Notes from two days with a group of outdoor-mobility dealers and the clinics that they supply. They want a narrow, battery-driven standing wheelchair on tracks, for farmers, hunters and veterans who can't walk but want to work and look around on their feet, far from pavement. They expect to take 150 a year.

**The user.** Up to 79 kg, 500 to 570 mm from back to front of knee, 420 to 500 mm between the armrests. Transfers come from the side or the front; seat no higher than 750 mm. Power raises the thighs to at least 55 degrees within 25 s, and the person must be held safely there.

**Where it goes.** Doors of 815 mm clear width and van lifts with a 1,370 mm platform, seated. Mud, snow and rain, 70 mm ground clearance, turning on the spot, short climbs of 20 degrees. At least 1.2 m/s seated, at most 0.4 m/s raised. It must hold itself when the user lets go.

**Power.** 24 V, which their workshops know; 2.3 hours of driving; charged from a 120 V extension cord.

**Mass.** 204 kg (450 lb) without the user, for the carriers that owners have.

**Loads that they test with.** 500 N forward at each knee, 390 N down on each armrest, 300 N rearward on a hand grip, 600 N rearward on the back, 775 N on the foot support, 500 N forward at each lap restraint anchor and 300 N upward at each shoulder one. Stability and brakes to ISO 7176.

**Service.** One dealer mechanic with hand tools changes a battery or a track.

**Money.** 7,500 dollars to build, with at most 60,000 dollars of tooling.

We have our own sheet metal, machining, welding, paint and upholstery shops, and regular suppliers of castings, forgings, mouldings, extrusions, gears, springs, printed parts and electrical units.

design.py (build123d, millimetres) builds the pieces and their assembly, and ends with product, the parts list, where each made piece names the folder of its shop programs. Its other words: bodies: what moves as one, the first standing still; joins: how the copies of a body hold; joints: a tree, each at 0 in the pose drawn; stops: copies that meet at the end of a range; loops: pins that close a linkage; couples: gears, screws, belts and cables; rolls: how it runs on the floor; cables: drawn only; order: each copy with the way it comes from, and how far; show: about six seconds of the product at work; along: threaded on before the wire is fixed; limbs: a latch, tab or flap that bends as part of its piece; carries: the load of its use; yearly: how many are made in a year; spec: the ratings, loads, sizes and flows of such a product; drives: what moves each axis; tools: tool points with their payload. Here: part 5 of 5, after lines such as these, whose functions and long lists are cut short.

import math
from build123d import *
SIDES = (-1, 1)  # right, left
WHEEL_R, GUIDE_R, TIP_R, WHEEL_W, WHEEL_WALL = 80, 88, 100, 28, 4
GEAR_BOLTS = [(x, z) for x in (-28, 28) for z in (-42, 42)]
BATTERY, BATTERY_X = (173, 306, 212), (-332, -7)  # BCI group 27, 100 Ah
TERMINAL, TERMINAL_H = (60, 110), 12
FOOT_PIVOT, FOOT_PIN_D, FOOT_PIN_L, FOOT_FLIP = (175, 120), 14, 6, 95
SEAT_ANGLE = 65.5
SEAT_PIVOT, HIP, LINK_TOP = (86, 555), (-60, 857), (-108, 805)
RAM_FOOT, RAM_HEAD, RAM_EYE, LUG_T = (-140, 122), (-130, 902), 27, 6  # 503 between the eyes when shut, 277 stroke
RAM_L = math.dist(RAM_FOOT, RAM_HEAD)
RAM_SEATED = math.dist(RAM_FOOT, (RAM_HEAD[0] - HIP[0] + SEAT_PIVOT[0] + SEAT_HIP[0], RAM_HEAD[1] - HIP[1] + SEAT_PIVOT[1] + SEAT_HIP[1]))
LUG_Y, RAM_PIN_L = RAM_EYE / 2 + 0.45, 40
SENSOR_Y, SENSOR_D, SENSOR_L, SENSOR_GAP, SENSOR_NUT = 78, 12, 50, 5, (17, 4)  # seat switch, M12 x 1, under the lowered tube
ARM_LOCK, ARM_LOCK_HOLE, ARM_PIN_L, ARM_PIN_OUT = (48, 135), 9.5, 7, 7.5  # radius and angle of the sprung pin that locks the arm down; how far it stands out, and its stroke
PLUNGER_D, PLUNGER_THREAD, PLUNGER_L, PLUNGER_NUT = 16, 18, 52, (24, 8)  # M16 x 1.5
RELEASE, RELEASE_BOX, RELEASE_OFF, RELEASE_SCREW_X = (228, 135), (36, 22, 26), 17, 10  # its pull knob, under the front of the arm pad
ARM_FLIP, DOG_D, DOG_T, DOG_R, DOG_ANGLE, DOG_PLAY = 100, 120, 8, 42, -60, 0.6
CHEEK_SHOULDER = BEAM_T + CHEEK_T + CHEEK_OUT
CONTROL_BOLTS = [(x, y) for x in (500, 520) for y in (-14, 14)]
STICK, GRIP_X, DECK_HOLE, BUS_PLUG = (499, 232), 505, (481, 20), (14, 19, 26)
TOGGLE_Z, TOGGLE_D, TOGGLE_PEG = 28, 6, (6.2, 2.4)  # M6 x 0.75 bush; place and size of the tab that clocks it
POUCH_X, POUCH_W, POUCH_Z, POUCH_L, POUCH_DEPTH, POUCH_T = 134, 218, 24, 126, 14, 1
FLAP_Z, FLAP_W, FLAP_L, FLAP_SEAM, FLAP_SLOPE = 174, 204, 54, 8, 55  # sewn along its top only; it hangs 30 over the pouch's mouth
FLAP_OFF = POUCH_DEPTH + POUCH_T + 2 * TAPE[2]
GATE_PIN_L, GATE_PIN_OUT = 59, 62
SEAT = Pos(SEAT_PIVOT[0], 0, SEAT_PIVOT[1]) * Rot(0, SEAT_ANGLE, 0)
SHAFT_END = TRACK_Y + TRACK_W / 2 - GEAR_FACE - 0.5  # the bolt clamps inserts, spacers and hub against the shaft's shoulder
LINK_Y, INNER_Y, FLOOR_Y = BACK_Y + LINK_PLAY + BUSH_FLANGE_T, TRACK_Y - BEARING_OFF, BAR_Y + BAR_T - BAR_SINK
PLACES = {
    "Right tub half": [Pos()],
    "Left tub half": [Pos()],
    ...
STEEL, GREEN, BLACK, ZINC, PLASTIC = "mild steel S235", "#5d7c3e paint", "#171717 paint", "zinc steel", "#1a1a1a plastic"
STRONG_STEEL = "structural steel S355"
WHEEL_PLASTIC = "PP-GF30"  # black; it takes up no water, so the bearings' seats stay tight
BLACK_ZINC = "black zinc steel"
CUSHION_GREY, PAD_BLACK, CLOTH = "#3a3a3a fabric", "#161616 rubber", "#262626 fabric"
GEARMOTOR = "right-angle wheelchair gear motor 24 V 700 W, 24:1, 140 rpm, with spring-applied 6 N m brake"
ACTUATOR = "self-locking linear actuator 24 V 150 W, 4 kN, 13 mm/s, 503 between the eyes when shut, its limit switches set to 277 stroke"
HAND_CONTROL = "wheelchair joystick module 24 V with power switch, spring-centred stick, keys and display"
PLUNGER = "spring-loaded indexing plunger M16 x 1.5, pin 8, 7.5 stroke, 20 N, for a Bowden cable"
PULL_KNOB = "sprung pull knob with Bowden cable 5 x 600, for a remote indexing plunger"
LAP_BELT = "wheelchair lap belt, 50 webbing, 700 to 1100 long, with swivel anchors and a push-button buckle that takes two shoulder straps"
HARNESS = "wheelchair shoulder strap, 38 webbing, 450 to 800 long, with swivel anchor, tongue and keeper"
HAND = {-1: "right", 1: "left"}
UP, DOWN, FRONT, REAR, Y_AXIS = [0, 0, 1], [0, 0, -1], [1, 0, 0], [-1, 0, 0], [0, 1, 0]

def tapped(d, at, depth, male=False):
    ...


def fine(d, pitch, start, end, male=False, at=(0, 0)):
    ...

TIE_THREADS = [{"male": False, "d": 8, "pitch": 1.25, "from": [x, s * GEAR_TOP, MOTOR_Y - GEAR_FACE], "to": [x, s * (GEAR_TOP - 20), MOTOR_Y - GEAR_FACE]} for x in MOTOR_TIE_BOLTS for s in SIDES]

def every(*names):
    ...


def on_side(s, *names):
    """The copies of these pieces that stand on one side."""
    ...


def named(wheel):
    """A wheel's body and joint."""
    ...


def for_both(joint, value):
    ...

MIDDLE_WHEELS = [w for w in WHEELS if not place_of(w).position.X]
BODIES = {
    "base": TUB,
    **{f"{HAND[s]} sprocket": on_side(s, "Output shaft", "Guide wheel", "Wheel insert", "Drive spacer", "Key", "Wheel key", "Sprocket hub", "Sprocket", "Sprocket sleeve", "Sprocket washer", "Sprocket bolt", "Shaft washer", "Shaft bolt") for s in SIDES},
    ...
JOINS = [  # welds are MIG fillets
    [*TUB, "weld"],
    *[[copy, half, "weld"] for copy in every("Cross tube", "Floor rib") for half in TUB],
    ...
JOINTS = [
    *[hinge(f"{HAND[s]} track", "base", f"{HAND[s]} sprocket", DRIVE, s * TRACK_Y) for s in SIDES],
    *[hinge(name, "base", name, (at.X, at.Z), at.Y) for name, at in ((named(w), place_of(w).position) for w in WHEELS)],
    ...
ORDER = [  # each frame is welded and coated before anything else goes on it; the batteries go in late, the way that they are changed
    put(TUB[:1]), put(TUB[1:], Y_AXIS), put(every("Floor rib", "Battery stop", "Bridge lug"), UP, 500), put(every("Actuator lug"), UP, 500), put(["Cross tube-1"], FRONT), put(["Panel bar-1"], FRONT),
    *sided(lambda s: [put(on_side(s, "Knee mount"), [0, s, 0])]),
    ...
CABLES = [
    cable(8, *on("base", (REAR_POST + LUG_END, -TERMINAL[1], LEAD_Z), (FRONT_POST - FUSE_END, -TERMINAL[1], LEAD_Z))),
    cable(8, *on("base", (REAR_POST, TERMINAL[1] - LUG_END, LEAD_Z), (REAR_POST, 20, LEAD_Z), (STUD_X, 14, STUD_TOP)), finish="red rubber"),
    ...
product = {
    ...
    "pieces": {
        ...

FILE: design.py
        "Tip wheel": {"folder": "tip_wheel", "material": WHEEL_PLASTIC, "finish": PLASTIC},
        "Tip washer": {"folder": "axle_washer", "material": "steel C45", "finish": ZINC},
        "Tip bolt": {"bought": "ISO4017 M10x20"},
        "Battery stop": {"folder": "battery_stop", "material": STEEL, "finish": GREEN},
        "Bridge lug": {"folder": "bridge_lug", "material": STEEL, "finish": GREEN},
        "Fuse holder": {"bought": "splash-proof adhesive in-line holder with blade fuse 30 A 32 V", "finish": PLASTIC, "material": "PA6 V0", "grams": 15},
        "Earth lug": {"bought": "serrated crimp ring lug M5 for the earth wire", "finish": "copper", "material": "copper", "grams": 2},
        "Earth screw": {"bought": "ISO7380 M5x8", "finish": ZINC},
        "Earth stud": {"bought": "STUD M5x12", "finish": GREEN},
        "Earth nut": {"bought": "ISO7040 M5", "finish": ZINC},
        "Battery": {"bought": "AGM lead-acid battery 12 V 100 Ah, group 27", "finish": "#2a2a2a plastic", "material": "ABS", "grams": 29500, "threads": [tapped(8, (TERMINAL[0], s * TERMINAL[1], BATTERY[2] + TERMINAL_H), -TERMINAL_H) for s in SIDES]},
        "Cable lug": {"bought": "crimp ring lug M8, 16 mm2", "finish": "copper", "material": "copper", "grams": 14},
        "Terminal fuse": {"bought": "battery terminal fuse 150 A 58 V on its bar, with insulating cap", "finish": PLASTIC, "material": "PA6 V0", "grams": 90},
        "Terminal bolt": {"bought": "ISO4017 M8x12"},
        "Minus boot": {"bought": "insulating boot for a battery terminal, black", "finish": "black rubber", "material": "rubber EPDM", "grams": 12},
        "Plus boot": {"bought": "insulating boot for a battery terminal, red", "finish": "red rubber", "material": "rubber EPDM", "grams": 12},
        "Battery pad": {"folder": "battery_pad", "material": "rubber EPDM", "finish": "black rubber"},
        "Battery bridge": {"folder": "battery_bridge", "material": STEEL, "finish": BLACK},
        "Bridge washer": {"bought": "thick washer DIN 6340 M8", "finish": BLACK_ZINC, "material": "steel", "grams": 11},
        "Bridge bolt": {"bought": "ISO4017 M8x16"},
        "Clinch nut": {"bought": "CLINCH M5"},
        "Power module": {"bought": "wheelchair power module 24 V, 2 x 120 A peak, with main relay, motor, brake and actuator drivers, a slow-down input and a built-in tilt sensor", "finish": BLACK, "material": "aluminium", "grams": 1100},
        "Plug": {"bought": "sealed latching plug, 2 poles, 120 A, coded for the battery", "finish": PLASTIC, "material": "PA6 V0", "grams": 30},
        "Right motor plug": {"bought": "sealed latching plug, 4 poles, 120 A, code A", "finish": PLASTIC, "material": "PA6 V0", "grams": 30},
        "Left motor plug": {"bought": "sealed latching plug, 4 poles, 120 A, code B", "finish": PLASTIC, "material": "PA6 V0", "grams": 30},
        "Bus plug": {"bought": "sealed latching plug, 4 poles, 5 A, code C", "finish": PLASTIC, "material": "PA6 V0", "grams": 6},
        "Seat switch plug": {"bought": "sealed latching plug, 3 poles, 5 A, code D", "finish": PLASTIC, "material": "PA6 V0", "grams": 6},
        "Inhibit plug": {"bought": "sealed latching plug, 2 poles, 5 A, code E", "finish": PLASTIC, "material": "PA6 V0", "grams": 6},
        "USB plug": {"bought": "sealed latching plug, 2 poles, 5 A, code F", "finish": PLASTIC, "material": "PA6 V0", "grams": 6},
        "Actuator plug": {"bought": "sealed latching plug, 2 poles, 15 A, code G", "finish": PLASTIC, "material": "PA6 V0", "grams": 6},
        "Lift switch plug": {"bought": "sealed latching plug, 3 poles, 5 A, code H", "finish": PLASTIC, "material": "PA6 V0", "grams": 6},
        "Mains plug": {"bought": "sealed latching plug, 3 poles, 250 V 10 A", "finish": PLASTIC, "material": "PA6 V0", "grams": 20},
        "Front bank plug": {"bought": "sealed latching plug, 2 poles of 30 A and 2 signal poles, code J", "finish": PLASTIC, "material": "PA6 V0", "grams": 20},
        "Rear bank plug": {"bought": "sealed latching plug, 2 poles, 30 A, code K", "finish": PLASTIC, "material": "PA6 V0", "grams": 20},
        "Inlet plug": {"bought": "sealed latching angled plug with cord grip, 3 poles, 250 V 10 A, earth leading", "finish": PLASTIC, "material": "PA6 V0", "grams": 20},
        "Breaker": {"bought": "circuit breaker 120 A 48 V with manual off switch and stud cover", "finish": PLASTIC, "material": "PBT-GF30 V0", "grams": 160},
        "Breaker screw": {"bought": "ISO7380 M5x10", "finish": ZINC},
        "Module screw": {"bought": "ISO7380 M5x10", "finish": ZINC},
        "Track": {"bought": "reinforced rubber track belt 165 x 2286, 48 lugs", "finish": "#161616 rubber", "material": "rubber NR", "grams": 7000},
        "Axle": {"folder": "axle", "material": "steel C45", "finish": ZINC},
        "Axle tube": {"folder": "axle_tube", "material": STEEL, "finish": GREEN},
        "Frame spacer": {"folder": "frame_spacer", "material": STEEL, "finish": ZINC},
        "Wheel spacer": {"folder": "wheel_spacer", "material": "steel C45", "finish": ZINC},
        "End spacer": {"folder": "end_spacer", "material": "steel C45", "finish": ZINC},
        "Fender spacer": {"folder": "fender_spacer", "material": "steel C45", "finish": ZINC},
        "Road wheel": {"folder": "road_wheel", "material": WHEEL_PLASTIC, "finish": PLASTIC},
        "Bearing spacer": {"folder": "bearing_spacer", "material": "steel C45", "finish": ZINC},
        "Bearing inner ring": {"bought": "BEARING 6203"},
        "Bearing outer ring": {"bought": "BEARING 6203"},
        "Right axle bar": {"folder": "right_axle_bar", "material": "aluminium 6061-T6", "finish": BLACK},
        "Left axle bar": {"folder": "left_axle_bar", "material": "aluminium 6061-T6", "finish": BLACK},
        "Bar washer": {"folder": "axle_washer", "material": "steel C45", "finish": ZINC},
        "Bar bolt": {"bought": "ISO4017 M10x30"},
        "Axle washer": {"folder": "axle_washer", "material": "steel C45", "finish": ZINC},
        "Axle bolt": {"bought": "ISO4017 M10x25"},
        "Fender washer": {"bought": "ISO 7093 large washer M10", "finish": ZINC, "material": "steel", "grams": 12},
        "Fender bolt": {"bought": "ISO4017 M10x35"},
        "Gear case": {"bought": GEARMOTOR, "finish": BLACK, "material": "aluminium", "grams": 2600, "threads": [tapped(8, (x, y, 0), -20) for x, y in GEAR_BOLTS] + TIE_THREADS},
        "Motor": {"bought": GEARMOTOR, "finish": BLACK, "material": "steel", "grams": 4600},
        "Brake": {"bought": GEARMOTOR, "finish": PLASTIC, "material": "steel", "grams": 900},
        "Output shaft": {"bought": GEARMOTOR, "finish": "steel", "material": "alloy steel 42CrMo4", "grams": 950, "threads": [tapped(10, (0, 0, SHAFT_END), -28)]},
        "Motor cable clamp": {"bought": "adhesive cable clamp for 9 mm cable", "finish": PLASTIC, "material": "PA6", "grams": 2},
        "Lead clamp": {"bought": "adhesive cable clamp for 9 mm cable", "finish": PLASTIC, "material": "PA6", "grams": 2},
        "Motor plate": {"folder": "motor_plate", "material": STEEL, "finish": BLACK},
        "Gear case bolt": {"bought": "ISO4017 M8x20"},
        "Motor plate bolt": {"bought": "ISO4017 M8x16"},
        "Motor tie": {"folder": "motor_tie", "material": STEEL, "finish": BLACK},
        "Rest post": {"folder": "rest_post", "material": STEEL, "finish": BLACK},
        "Rest cap": {"folder": "rest_cap", "material": STEEL, "finish": BLACK},
        "Seat switch": {"bought": "sealed inductive proximity sensor M12 x 1, 24 V, 8 mm range, normally open", "finish": "chrome", "material": "brass", "grams": 25, "threads": [fine(SENSOR_D, 1, 0, 5 - SENSOR_L, True)]},
        "Seat switch nut": {"bought": "sensor lock nut M12 x 1", "finish": "chrome", "material": "brass", "grams": 4, "threads": [fine(SENSOR_D, 1, 0, SENSOR_NUT[1])]},
        "Motor tie bolt": {"bought": "ISO4017 M8x20"},
        "Motor plate nut": {"bought": "self-clinching nut M8, knurled", "finish": ZINC, "material": "steel", "grams": 4, "threads": [tapped(8, (0, 0, 5.5), -6.9)]},
        "Guide wheel": {"folder": "guide_wheel", "material": WHEEL_PLASTIC, "finish": PLASTIC},
        "Wheel insert": {"folder": "wheel_insert", "material": "steel C45", "finish": ZINC},
        "Drive spacer": {"folder": "drive_spacer", "material": STEEL, "finish": ZINC},
        "Key": {"bought": "parallel key DIN 6885 A 6x6x40", "finish": "steel", "material": "steel", "grams": 11},
        "Wheel key": {"bought": "parallel key DIN 6885 A 6x6x20", "finish": "steel", "material": "steel", "grams": 5},
        "Sprocket hub": {"folder": "sprocket_hub", "material": "steel C45", "finish": ZINC},
        "Sprocket": {"folder": "sprocket", "material": "HDPE", "finish": PLASTIC},
        "Sprocket sleeve": {"folder": "sprocket_sleeve", "material": "steel C45", "finish": ZINC},
        "Sprocket washer": {"bought": "ISO7089 M8"},
        "Sprocket bolt": {"bought": "ISO4017 M8x30"},
        "Shaft washer": {"bought": "ISO 7093 large washer M10", "finish": ZINC, "material": "steel", "grams": 12},
        "Shaft bolt": {"bought": "ISO4017 M10x25"},
        "Right fender": {"folder": "right_fender", "material": STEEL, "finish": GREEN},
        "Left fender": {"folder": "left_fender", "material": STEEL, "finish": GREEN},
        "Leg post": {"folder": "leg_post", "material": STEEL, "finish": GREEN},
        "Fender nut": {"bought": "self-clinching nut M8, knurled", "finish": ZINC, "material": "steel", "grams": 4, "threads": [tapped(8, (0, 0, 5.5), -6.9)]},
        "Post washer": {"bought": "ISO7089 M8"},
        "Post bolt": {"bought": "ISO4017 M8x16"},
        "Foot bracket": {"folder": "foot_bracket", "material": STRONG_STEEL, "finish": BLACK},
        "Foot washer": {"bought": "ISO7089 M8"},
        "Foot bolt": {"bought": "ISO4017 M8x20"},
        "Footplate": {"folder": "footplate", "material": STRONG_STEEL, "finish": BLACK},
        "Foot pin": {"folder": "foot_pin", "material": "steel C45", "finish": ZINC},
        "Foot pin screw": {"bought": "ISO7380 M8x16", "finish": ZINC},
        "Actuator case": {"bought": ACTUATOR, "finish": BLACK, "material": "aluminium", "grams": 3000},
        "Actuator rod": {"bought": ACTUATOR, "finish": "blackened steel", "material": "steel", "grams": 900},
        "Actuator bolt": {"bought": "shoulder screw ISO 7379 12 x 40, M10", "finish": "blackened steel", "material": "steel", "grams": 60, "threads": [tapped(10, (0, 0, -RAM_PIN_L), -16, True)]},
        "Actuator nut": {"bought": "ISO7040 M10", "finish": ZINC},
        "Link": {"folder": "link", "material": STEEL, "finish": GREEN},
        "Link bush": {"folder": "pivot_bush", "material": "phosphor bronze", "finish": "bronze"},
        "Seat bush": {"folder": "pivot_bush", "material": "phosphor bronze", "finish": "bronze"},
        "Pivot sleeve": {"folder": "pivot_sleeve", "material": "steel C45", "finish": ZINC},
        "Pivot washer": {"bought": "ISO 7093 large washer M10", "finish": ZINC, "material": "steel", "grams": 12},
        "Pivot bolt": {"bought": "ISO4017 M10x30"},
        "Pivot nut": {"bought": "ISO7040 M10", "finish": ZINC},
        "Hip sleeve": {"folder": "hip_sleeve", "material": "steel C45", "finish": ZINC},
        "Hip washer": {"bought": "ISO 7093 large washer M10", "finish": ZINC, "material": "steel", "grams": 12},
        "Hip bolt": {"bought": "ISO4017 M10x50"},
        "Hip nut": {"bought": "ISO7040 M10", "finish": ZINC},
        "Seat rail": {"folder": "seat_rail", "material": STEEL, "finish": GREEN},
        "Seat tube": {"folder": "seat_tube", "material": STEEL, "finish": GREEN},
        "Seat pan": {"folder": "seat_pan", "material": STEEL, "finish": GREEN},
        "Seat bumper": {"bought": "FOOT 25x20"},
        "Seat board": {"folder": "seat_board", "material": "plywood", "finish": "plywood"},
        "Seat cushion": {"folder": "seat_cushion", "material": "foam", "finish": "foam"},
        "Seat cover": {"folder": "seat_cover", "material": "fabric", "finish": CUSHION_GREY},
        "Seat under cover": {"folder": "seat_under_cover", "material": "fabric", "finish": CUSHION_GREY},
        "Seat screw": {"bought": "TAPPING 4.8x16"},
        "Back frame": {"folder": "back_frame", "material": STEEL, "finish": GREEN},
        "Back board": {"folder": "back_board", "material": "plywood", "finish": "plywood"},
        "Back cushion": {"folder": "back_cushion", "material": "foam", "finish": "foam"},
        "Back cover": {"folder": "back_cover", "material": "fabric", "finish": CUSHION_GREY},
        "Back under cover": {"folder": "back_under_cover", "material": "fabric", "finish": CUSHION_GREY},
        "Back screw": {"bought": "TAPPING 4.8x16"},
        "Back lug": {"folder": "back_lug", "material": STEEL, "finish": GREEN},
        "Back stay": {"folder": "back_stay", "material": STEEL, "finish": BLACK},
        "Stay screw": {"bought": "ISO7380 M6x10", "finish": ZINC},
        "Belt boss": {"folder": "belt_boss", "material": STEEL, "finish": GREEN},
        "Lap stud": {"bought": "STUD M8x20", "finish": GREEN},
        "Lap washer": {"bought": "ISO 7094 extra large washer M8", "finish": ZINC, "material": "steel", "grams": 13},
        "Lap anchor": {"bought": LAP_BELT, "finish": BLACK_ZINC, "material": "steel", "grams": 35},
        "Lap belt": {"bought": LAP_BELT, "finish": CLOTH, "material": "fabric", "grams": 45},
        "Lap nut": {"bought": "ISO7040 M8", "finish": ZINC},
        "Lap buckle": {"bought": LAP_BELT, "finish": PLASTIC, "material": "steel", "grams": 160},
        "Harness anchor": {"bought": HARNESS, "finish": BLACK_ZINC, "material": "steel", "grams": 30},
        "Shoulder strap": {"bought": HARNESS, "finish": CLOTH, "material": "fabric", "grams": 45},
        "Strap tongue": {"bought": HARNESS, "finish": BLACK_ZINC, "material": "steel", "grams": 28},
        "Belt bolt": {"bought": "ISO4017 M8x12"},
        "Back clip": {"bought": "P-clip for 6 mm cable", "finish": PLASTIC, "material": "PA6", "grams": 2},
        "Back clip screw": {"bought": "ISO7380 M6x16", "finish": ZINC},
        "Back clip nut": {"bought": "ISO7040 M6", "finish": ZINC},
        "Crossbar tube": {"folder": "crossbar_tube", "material": STEEL, "finish": BLACK},
        "Crossbar end": {"folder": "crossbar_end", "material": STEEL, "finish": BLACK},
        "Clevis plate": {"folder": "clevis_plate", "material": STEEL, "finish": BLACK},
        "Crossbar bolt": {"bought": "ISO4017 M8x25"},
        "Crossbar nut": {"bought": "ISO7040 M8", "finish": ZINC},
        "Arm hanger": {"folder": "arm_hanger", "material": STEEL, "finish": BLACK},
        "Arm tube": {"folder": "arm_tube", "material": STEEL, "finish": BLACK},
        "Arm bush": {"bought": "dry-running plastic plain bush 40 x 44 x 50", "finish": PLASTIC, "material": "acetal (POM)", "grams": 19},
        "Hanger bolt": {"bought": "ISO4017 M8x25"},
        "Hanger nut": {"bought": "ISO7040 M8", "finish": ZINC},
        "Tie mount": {"bought": "adhesive cable tie mount 19 x 19 with cable tie", "finish": PLASTIC, "material": "PA6", "grams": 2},
        "Arm sleeve": {"folder": "arm_sleeve", "material": STEEL, "finish": BLACK_ZINC},
        "Arm dog": {"folder": "arm_dog", "material": STEEL, "finish": BLACK_ZINC},
        "Arm pin": {"bought": PLUNGER, "finish": "steel", "material": "stainless steel 420", "grams": 12},
        "Plunger housing": {"bought": PLUNGER, "finish": "blackened steel", "material": "stainless steel 303", "grams": 70, "threads": [fine(PLUNGER_D, 1.5, 0, -PLUNGER_THREAD, True)]},
        "Plunger nut": {"bought": "thin nut ISO 8675 M16 x 1.5", "finish": BLACK_ZINC, "material": "steel", "grams": 18, "threads": [fine(PLUNGER_D, 1.5, 0, PLUNGER_NUT[1])]},
        "Width screw": {"bought": "ISO4026 M8x12"},
        "Arm spindle": {"folder": "arm_spindle", "material": STEEL, "finish": BLACK},
        "Inner cheek": {"folder": "inner_cheek", "material": STRONG_STEEL, "finish": BLACK},
        "Arm cheek": {"folder": "arm_cheek", "material": STRONG_STEEL, "finish": BLACK},
        "Level pin": {"folder": "level_pin", "material": STRONG_STEEL, "finish": BLACK},
        "Cheek screw": {"bought": "shoulder screw ISO 7379 8 x 16, M6", "finish": ZINC, "material": "steel", "grams": 13, "threads": [tapped(6, (0, 0, -CHEEK_SHOULDER), -11, True)]},
        "Level lever": {"bought": "adjustable clamp lever with screw M10 x 30", "finish": "chrome", "material": "steel", "grams": 130, "threads": [tapped(10, (0, 0, 0), -30, True)]},
        "Level lever nut": {"bought": "self-clinching nut M10, knurled", "finish": ZINC, "material": "steel", "grams": 10, "threads": [tapped(10, (0, 0, 7.5), -9.7)]},
        "Level bolt": {"bought": "shoulder screw ISO 7379 10 x 16, M8", "finish": ZINC, "material": "steel", "grams": 24, "threads": [tapped(8, (0, 0, -CHEEK_SHOULDER), -13, True)]},
        "Level nut": {"bought": "ISO4032 M8", "finish": ZINC},
        "Arm beam": {"folder": "arm_beam", "material": STRONG_STEEL, "finish": BLACK},
        "Arm channel": {"folder": "arm_channel", "material": STEEL, "finish": BLACK},
        "Arm pad": {"folder": "arm_pad", "material": "foam", "finish": PAD_BLACK},
        "Cable clip": {"bought": "P-clip for 6 mm cable", "finish": PLASTIC, "material": "PA6", "grams": 2},
        "Clip screw": {"bought": "ISO7380 M6x16", "finish": ZINC},
        "Clip nut": {"bought": "ISO7040 M6", "finish": ZINC},
        "Release housing": {"bought": PULL_KNOB, "finish": PLASTIC, "material": "PA6-GF30", "grams": 70, "threads": [tapped(5, (s * RELEASE_SCREW_X, 0, 0), 7.5) for s in SIDES]},
        "Release knob": {"bought": PULL_KNOB, "finish": PLASTIC, "material": "PA6-GF30", "grams": 5},
        "Release screw": {"bought": "ISO7380 M5x12", "finish": "blackened steel"},
        "Pocket panel": {"folder": "pocket_panel", "material": "fabric", "finish": CLOTH},
        "Pouch": {"folder": "pouch", "material": "fabric", "finish": CLOTH},
        "Pouch flap": {"folder": "pouch_flap", "material": "fabric", "finish": CLOTH},
        "Hook tape": {"bought": "sew-on hook tape 20 x 100", "finish": CLOTH, "material": "fabric", "grams": 1},
        "Loop tape": {"bought": "sew-on loop tape 20 x 100", "finish": CLOTH, "material": "fabric", "grams": 1},
        "Pocket screw": {"bought": "TAPPING 3.5x9.5", "finish": "blackened steel"},
        "Slide bar": {"folder": "slide_bar", "material": STRONG_STEEL, "finish": BLACK},
        "Control deck": {"folder": "control_deck", "material": STRONG_STEEL, "finish": BLACK},
        "Wrist pad": {"folder": "wrist_pad", "material": "foam", "finish": PAD_BLACK},
        "Slide lever": {"bought": "adjustable clamp lever with screw M8 x 20", "finish": "chrome", "material": "steel", "grams": 120, "threads": [tapped(8, (0, 0, 0), -20, True)]},
        "Slide screw": {"bought": "ISO7380 M8x20", "finish": ZINC},
        "Slide nut": {"bought": "ISO7040 M8", "finish": ZINC},
        "Lever nut": {"bought": "self-clinching nut M8, knurled", "finish": ZINC, "material": "steel", "grams": 4, "threads": [tapped(8, (0, 0, 5.5), -6.9)]},
        "Control screw": {"bought": "ISO7380 M5x12", "finish": ZINC},
        "Joystick pod": {"bought": HAND_CONTROL, "finish": "#222222 plastic", "material": "PC-ABS", "grams": 420, "threads": [*[tapped(5, (x, y, 0), 12) for x, y in CONTROL_BOLTS], fine(12, 1, 0, 10, at=(DECK_HOLE[0], -DECK_HOLE[1]))]},
        "Joystick": {"bought": HAND_CONTROL, "finish": "#222222 plastic", "material": "PA6", "grams": 25},
        "Joystick plug": {"bought": "sealed screw-locked angled plug M12 x 1, 4 poles", "finish": PLASTIC, "material": "PA6 V0", "grams": 10, "threads": [fine(12, 1, 0, 8, True)]},
        "Switch box": {"folder": "switch_box", "material": "aluminium 6061-T6", "finish": BLACK},
        "Lift switch": {"bought": "sealed miniature momentary toggle switch (on)-off-(on) 28 V 5 A, bush M6 x 0.75 with locating tab", "finish": "chrome", "material": "brass", "grams": 6, "threads": [fine(TOGGLE_D, 0.75, 0, 9, True)]},
        "Lift switch nut": {"bought": "ISO4035 M6x0.75"},
        "Box lid": {"folder": "box_lid", "material": "aluminium 5052-H32", "finish": "aluminium"},
        "Grommet": {"bought": "rubber grommet for a 9 mm hole and 6 mm cable", "finish": "black rubber", "material": "rubber EPDM", "grams": 1},
        "Lid screw": {"bought": "ISO7380 M3x8", "finish": ZINC},
        "Grip": {"bought": "rubber-covered cylindrical handle 33 x 120 with stud M10", "finish": "#222222 rubber", "material": "PA6", "grams": 140, "threads": [tapped(10, (0, 0, 0), -15, True)]},
        "Knee tube": {"folder": "knee_tube", "material": STEEL, "finish": BLACK},
        "Knee cheek": {"folder": "knee_cheek", "material": STEEL, "finish": BLACK},
        "Knee web": {"folder": "knee_web", "material": STEEL, "finish": BLACK},
        "Knee spacer": {"folder": "knee_spacer", "material": STEEL, "finish": BLACK},
        "Knee bolt": {"bought": "ISO4017 M10x50"},
        "Knee tube plug": {"bought": "ribbed tube plug 1.5 x 1 inch", "finish": PLASTIC, "material": "LDPE", "grams": 6},
        "Gate plate": {"folder": "gate_plate", "material": STEEL, "finish": BLACK},
        "Gate stop": {"folder": "gate_stop", "material": STEEL, "finish": BLACK},
        "Gate washer": {"bought": "NYLON M8"},
        "Gate bolt washer": {"bought": "ISO7089 M8"},
        "Gate bolt": {"bought": "ISO4017 M8x65"},
        "Gate nut": {"bought": "ISO7040 M8", "finish": ZINC},
        "Lock pin": {"bought": "ball detent pin 8 x 52 with pull ring", "finish": "blackened steel", "material": "steel", "grams": 30},
        "Lanyard eye": {"bought": "eye of a coated wire lanyard 1.5 x 150", "finish": "blackened steel", "material": "steel", "grams": 1},
        "Lanyard screw": {"bought": "TAPPING 3.5x9.5", "finish": "blackened steel"},
        "Knee shield": {"folder": "knee_shield", "material": STEEL, "finish": BLACK},
        "Knee backer": {"folder": "knee_backer", "material": STEEL, "finish": BLACK},
        "Knee pad": {"folder": "knee_pad", "material": "foam", "finish": PAD_BLACK},
        "Knee stud": {"bought": "STUD M6x14"},
        "Knee washer": {"bought": "ISO7089 M6"},
        "Knee nut": {"bought": "DIN1587 M6"},
    },
    "bodies": BODIES,
    "joins": JOINS,
    "joints": JOINTS,
    "loops": [*[{"between": [f"{HAND[s]} link", "back"], "at": [LINK_TOP[0], s * LINK_Y, LINK_TOP[1]], "axis": Y_AXIS} for s in SIDES],
              {"between": ["actuator rod", "back"], "at": [RAM_HEAD[0], 0, RAM_HEAD[1]], "axis": Y_AXIS}],
    "stops": [{"joint": "footplate", "at": 0, "between": ["Footplate-1", "Foot bracket-1"]},
              {"joint": "seat", "at": -SEAT_ANGLE, "between": ["Seat bumper-1", "Rest cap-1"]},
              *[{"joint": f"{HAND[s]} knee gate", "at": 0, "between": [f"Gate stop-{k}", f"Knee tube-{k}"]} for k, s in enumerate(SIDES, 1)],
              *[{"joint": f"{HAND[s]} arm flip", "at": at, "between": [f"Arm dog-{k}", f"Pivot sleeve-{4 * k}"]} for k, s in enumerate(SIDES, 1) for at in (0, ARM_FLIP)]],
    "couples": [{"follows": named(w), "drive": f"{HAND[s]} track", "between": [w, f"Guide wheel-{2 * k - 1 + n % 2}" if n else f"Sprocket-{k}"], "belt": f"Track-{k}"}
                for k, s in enumerate(SIDES, 1) for n, w in enumerate(on_side(s, "Road wheel")) if w not in MIDDLE_WHEELS]
               + [{"follows": f"{HAND[s]} arm pin", "drive": f"{HAND[s]} arm release", "ratio": 1, "cable": True} for s in SIDES],
    "limbs": [{"name": f"pocket flap {n}", "of": f"Pouch flap-{n}", "box": [[-FLAP_W, FLAP_SEAM, -1], [FLAP_W, 2 * FLAP_L, 2 * FLAP_OFF]],
               "at": [*(at * Pos(0, FLAP_SEAM, POUCH_T / 2)).position], "axis": [*at.x_axis.direction], "range": [0, 90], "with": [f"Loop tape-{n}"]} for n, at in enumerate(PLACES["Pouch flap"], 1)],
    # tracks: 2 N m x 24 x 0.85 rated; 61 N m each, a short-time load, climb 20 degrees with the user. The lift's "brake" is its self-locking screw
    "drives": [*[{"joint": f"{HAND[s]} track", "by": on_side(s, "Gear case", "Output shaft"), "rated": 40, "peak": 120, "speed": 840, "brake": True} for s in SIDES],
               {"joint": "lift", "by": ["Actuator case-1", "Actuator rod-1"], "rated": 4000, "peak": 4000, "speed": 13, "brake": True}],
    "tools": [{"on": "Seat cushion-1", "at": [*(SEAT * Pos(-170, 0, 115)).position], "payload_kg": 79}],
    "carries": [{"on": ["Footplate-1"], "newtons": 775}],
    "rolls": {"along": FRONT, "wheels": []},
    "cables": CABLES,
    "order": ORDER,
    "show": [{"move": {"lift": RAM_SEATED - RAM_L}, "seconds": 1.5},
             {"move": {"roll": 2 * math.pi * GUIDE_R, **for_both("track", 360), **{named(w): 360 * GUIDE_R / WHEEL_R for w in MIDDLE_WHEELS}, "joystick.tilt": 12}, "seconds": 1.2},
             {"move": {"joystick.tilt": 0, **for_both("arm release", ARM_PIN_OUT)}, "seconds": 0.3},
             {"move": {**for_both("arm flip", ARM_FLIP), **for_both("lock pin", GATE_PIN_OUT)}, "seconds": 0.7},
             {"move": {**for_both("knee gate", 90), "footplate": FOOT_FLIP}, "seconds": 0.7},
             {"move": {**for_both("knee gate", 0), "footplate": 0}, "seconds": 0.7},
             {"move": {**for_both("arm flip", 0), **for_both("lock pin", 0)}, "seconds": 0.7},
             {"move": for_both("arm release", 0), "seconds": 0.3},
             {"move": {"lift": 0}, "seconds": 1.5}],
    "spec": {"size": [1219, 749, 1499], "grams": 204000, "volts": 24, "run_hours": 2.3,
             "loads": [*[{"on": pad, "newtons": 500, "way": FRONT} for pad in every("Knee pad")], *[{"on": pad, "newtons": 390, "way": DOWN} for pad in every("Arm pad")],
                       {"on": "Grip-1", "newtons": 300, "way": REAR}, {"on": "Back cover-1", "newtons": 600, "way": REAR},
                       *[{"on": anchor, "newtons": 500, "way": FRONT} for anchor in every("Lap anchor")], *[{"on": anchor, "newtons": 300, "way": UP} for anchor in every("Harness anchor")]]},
}
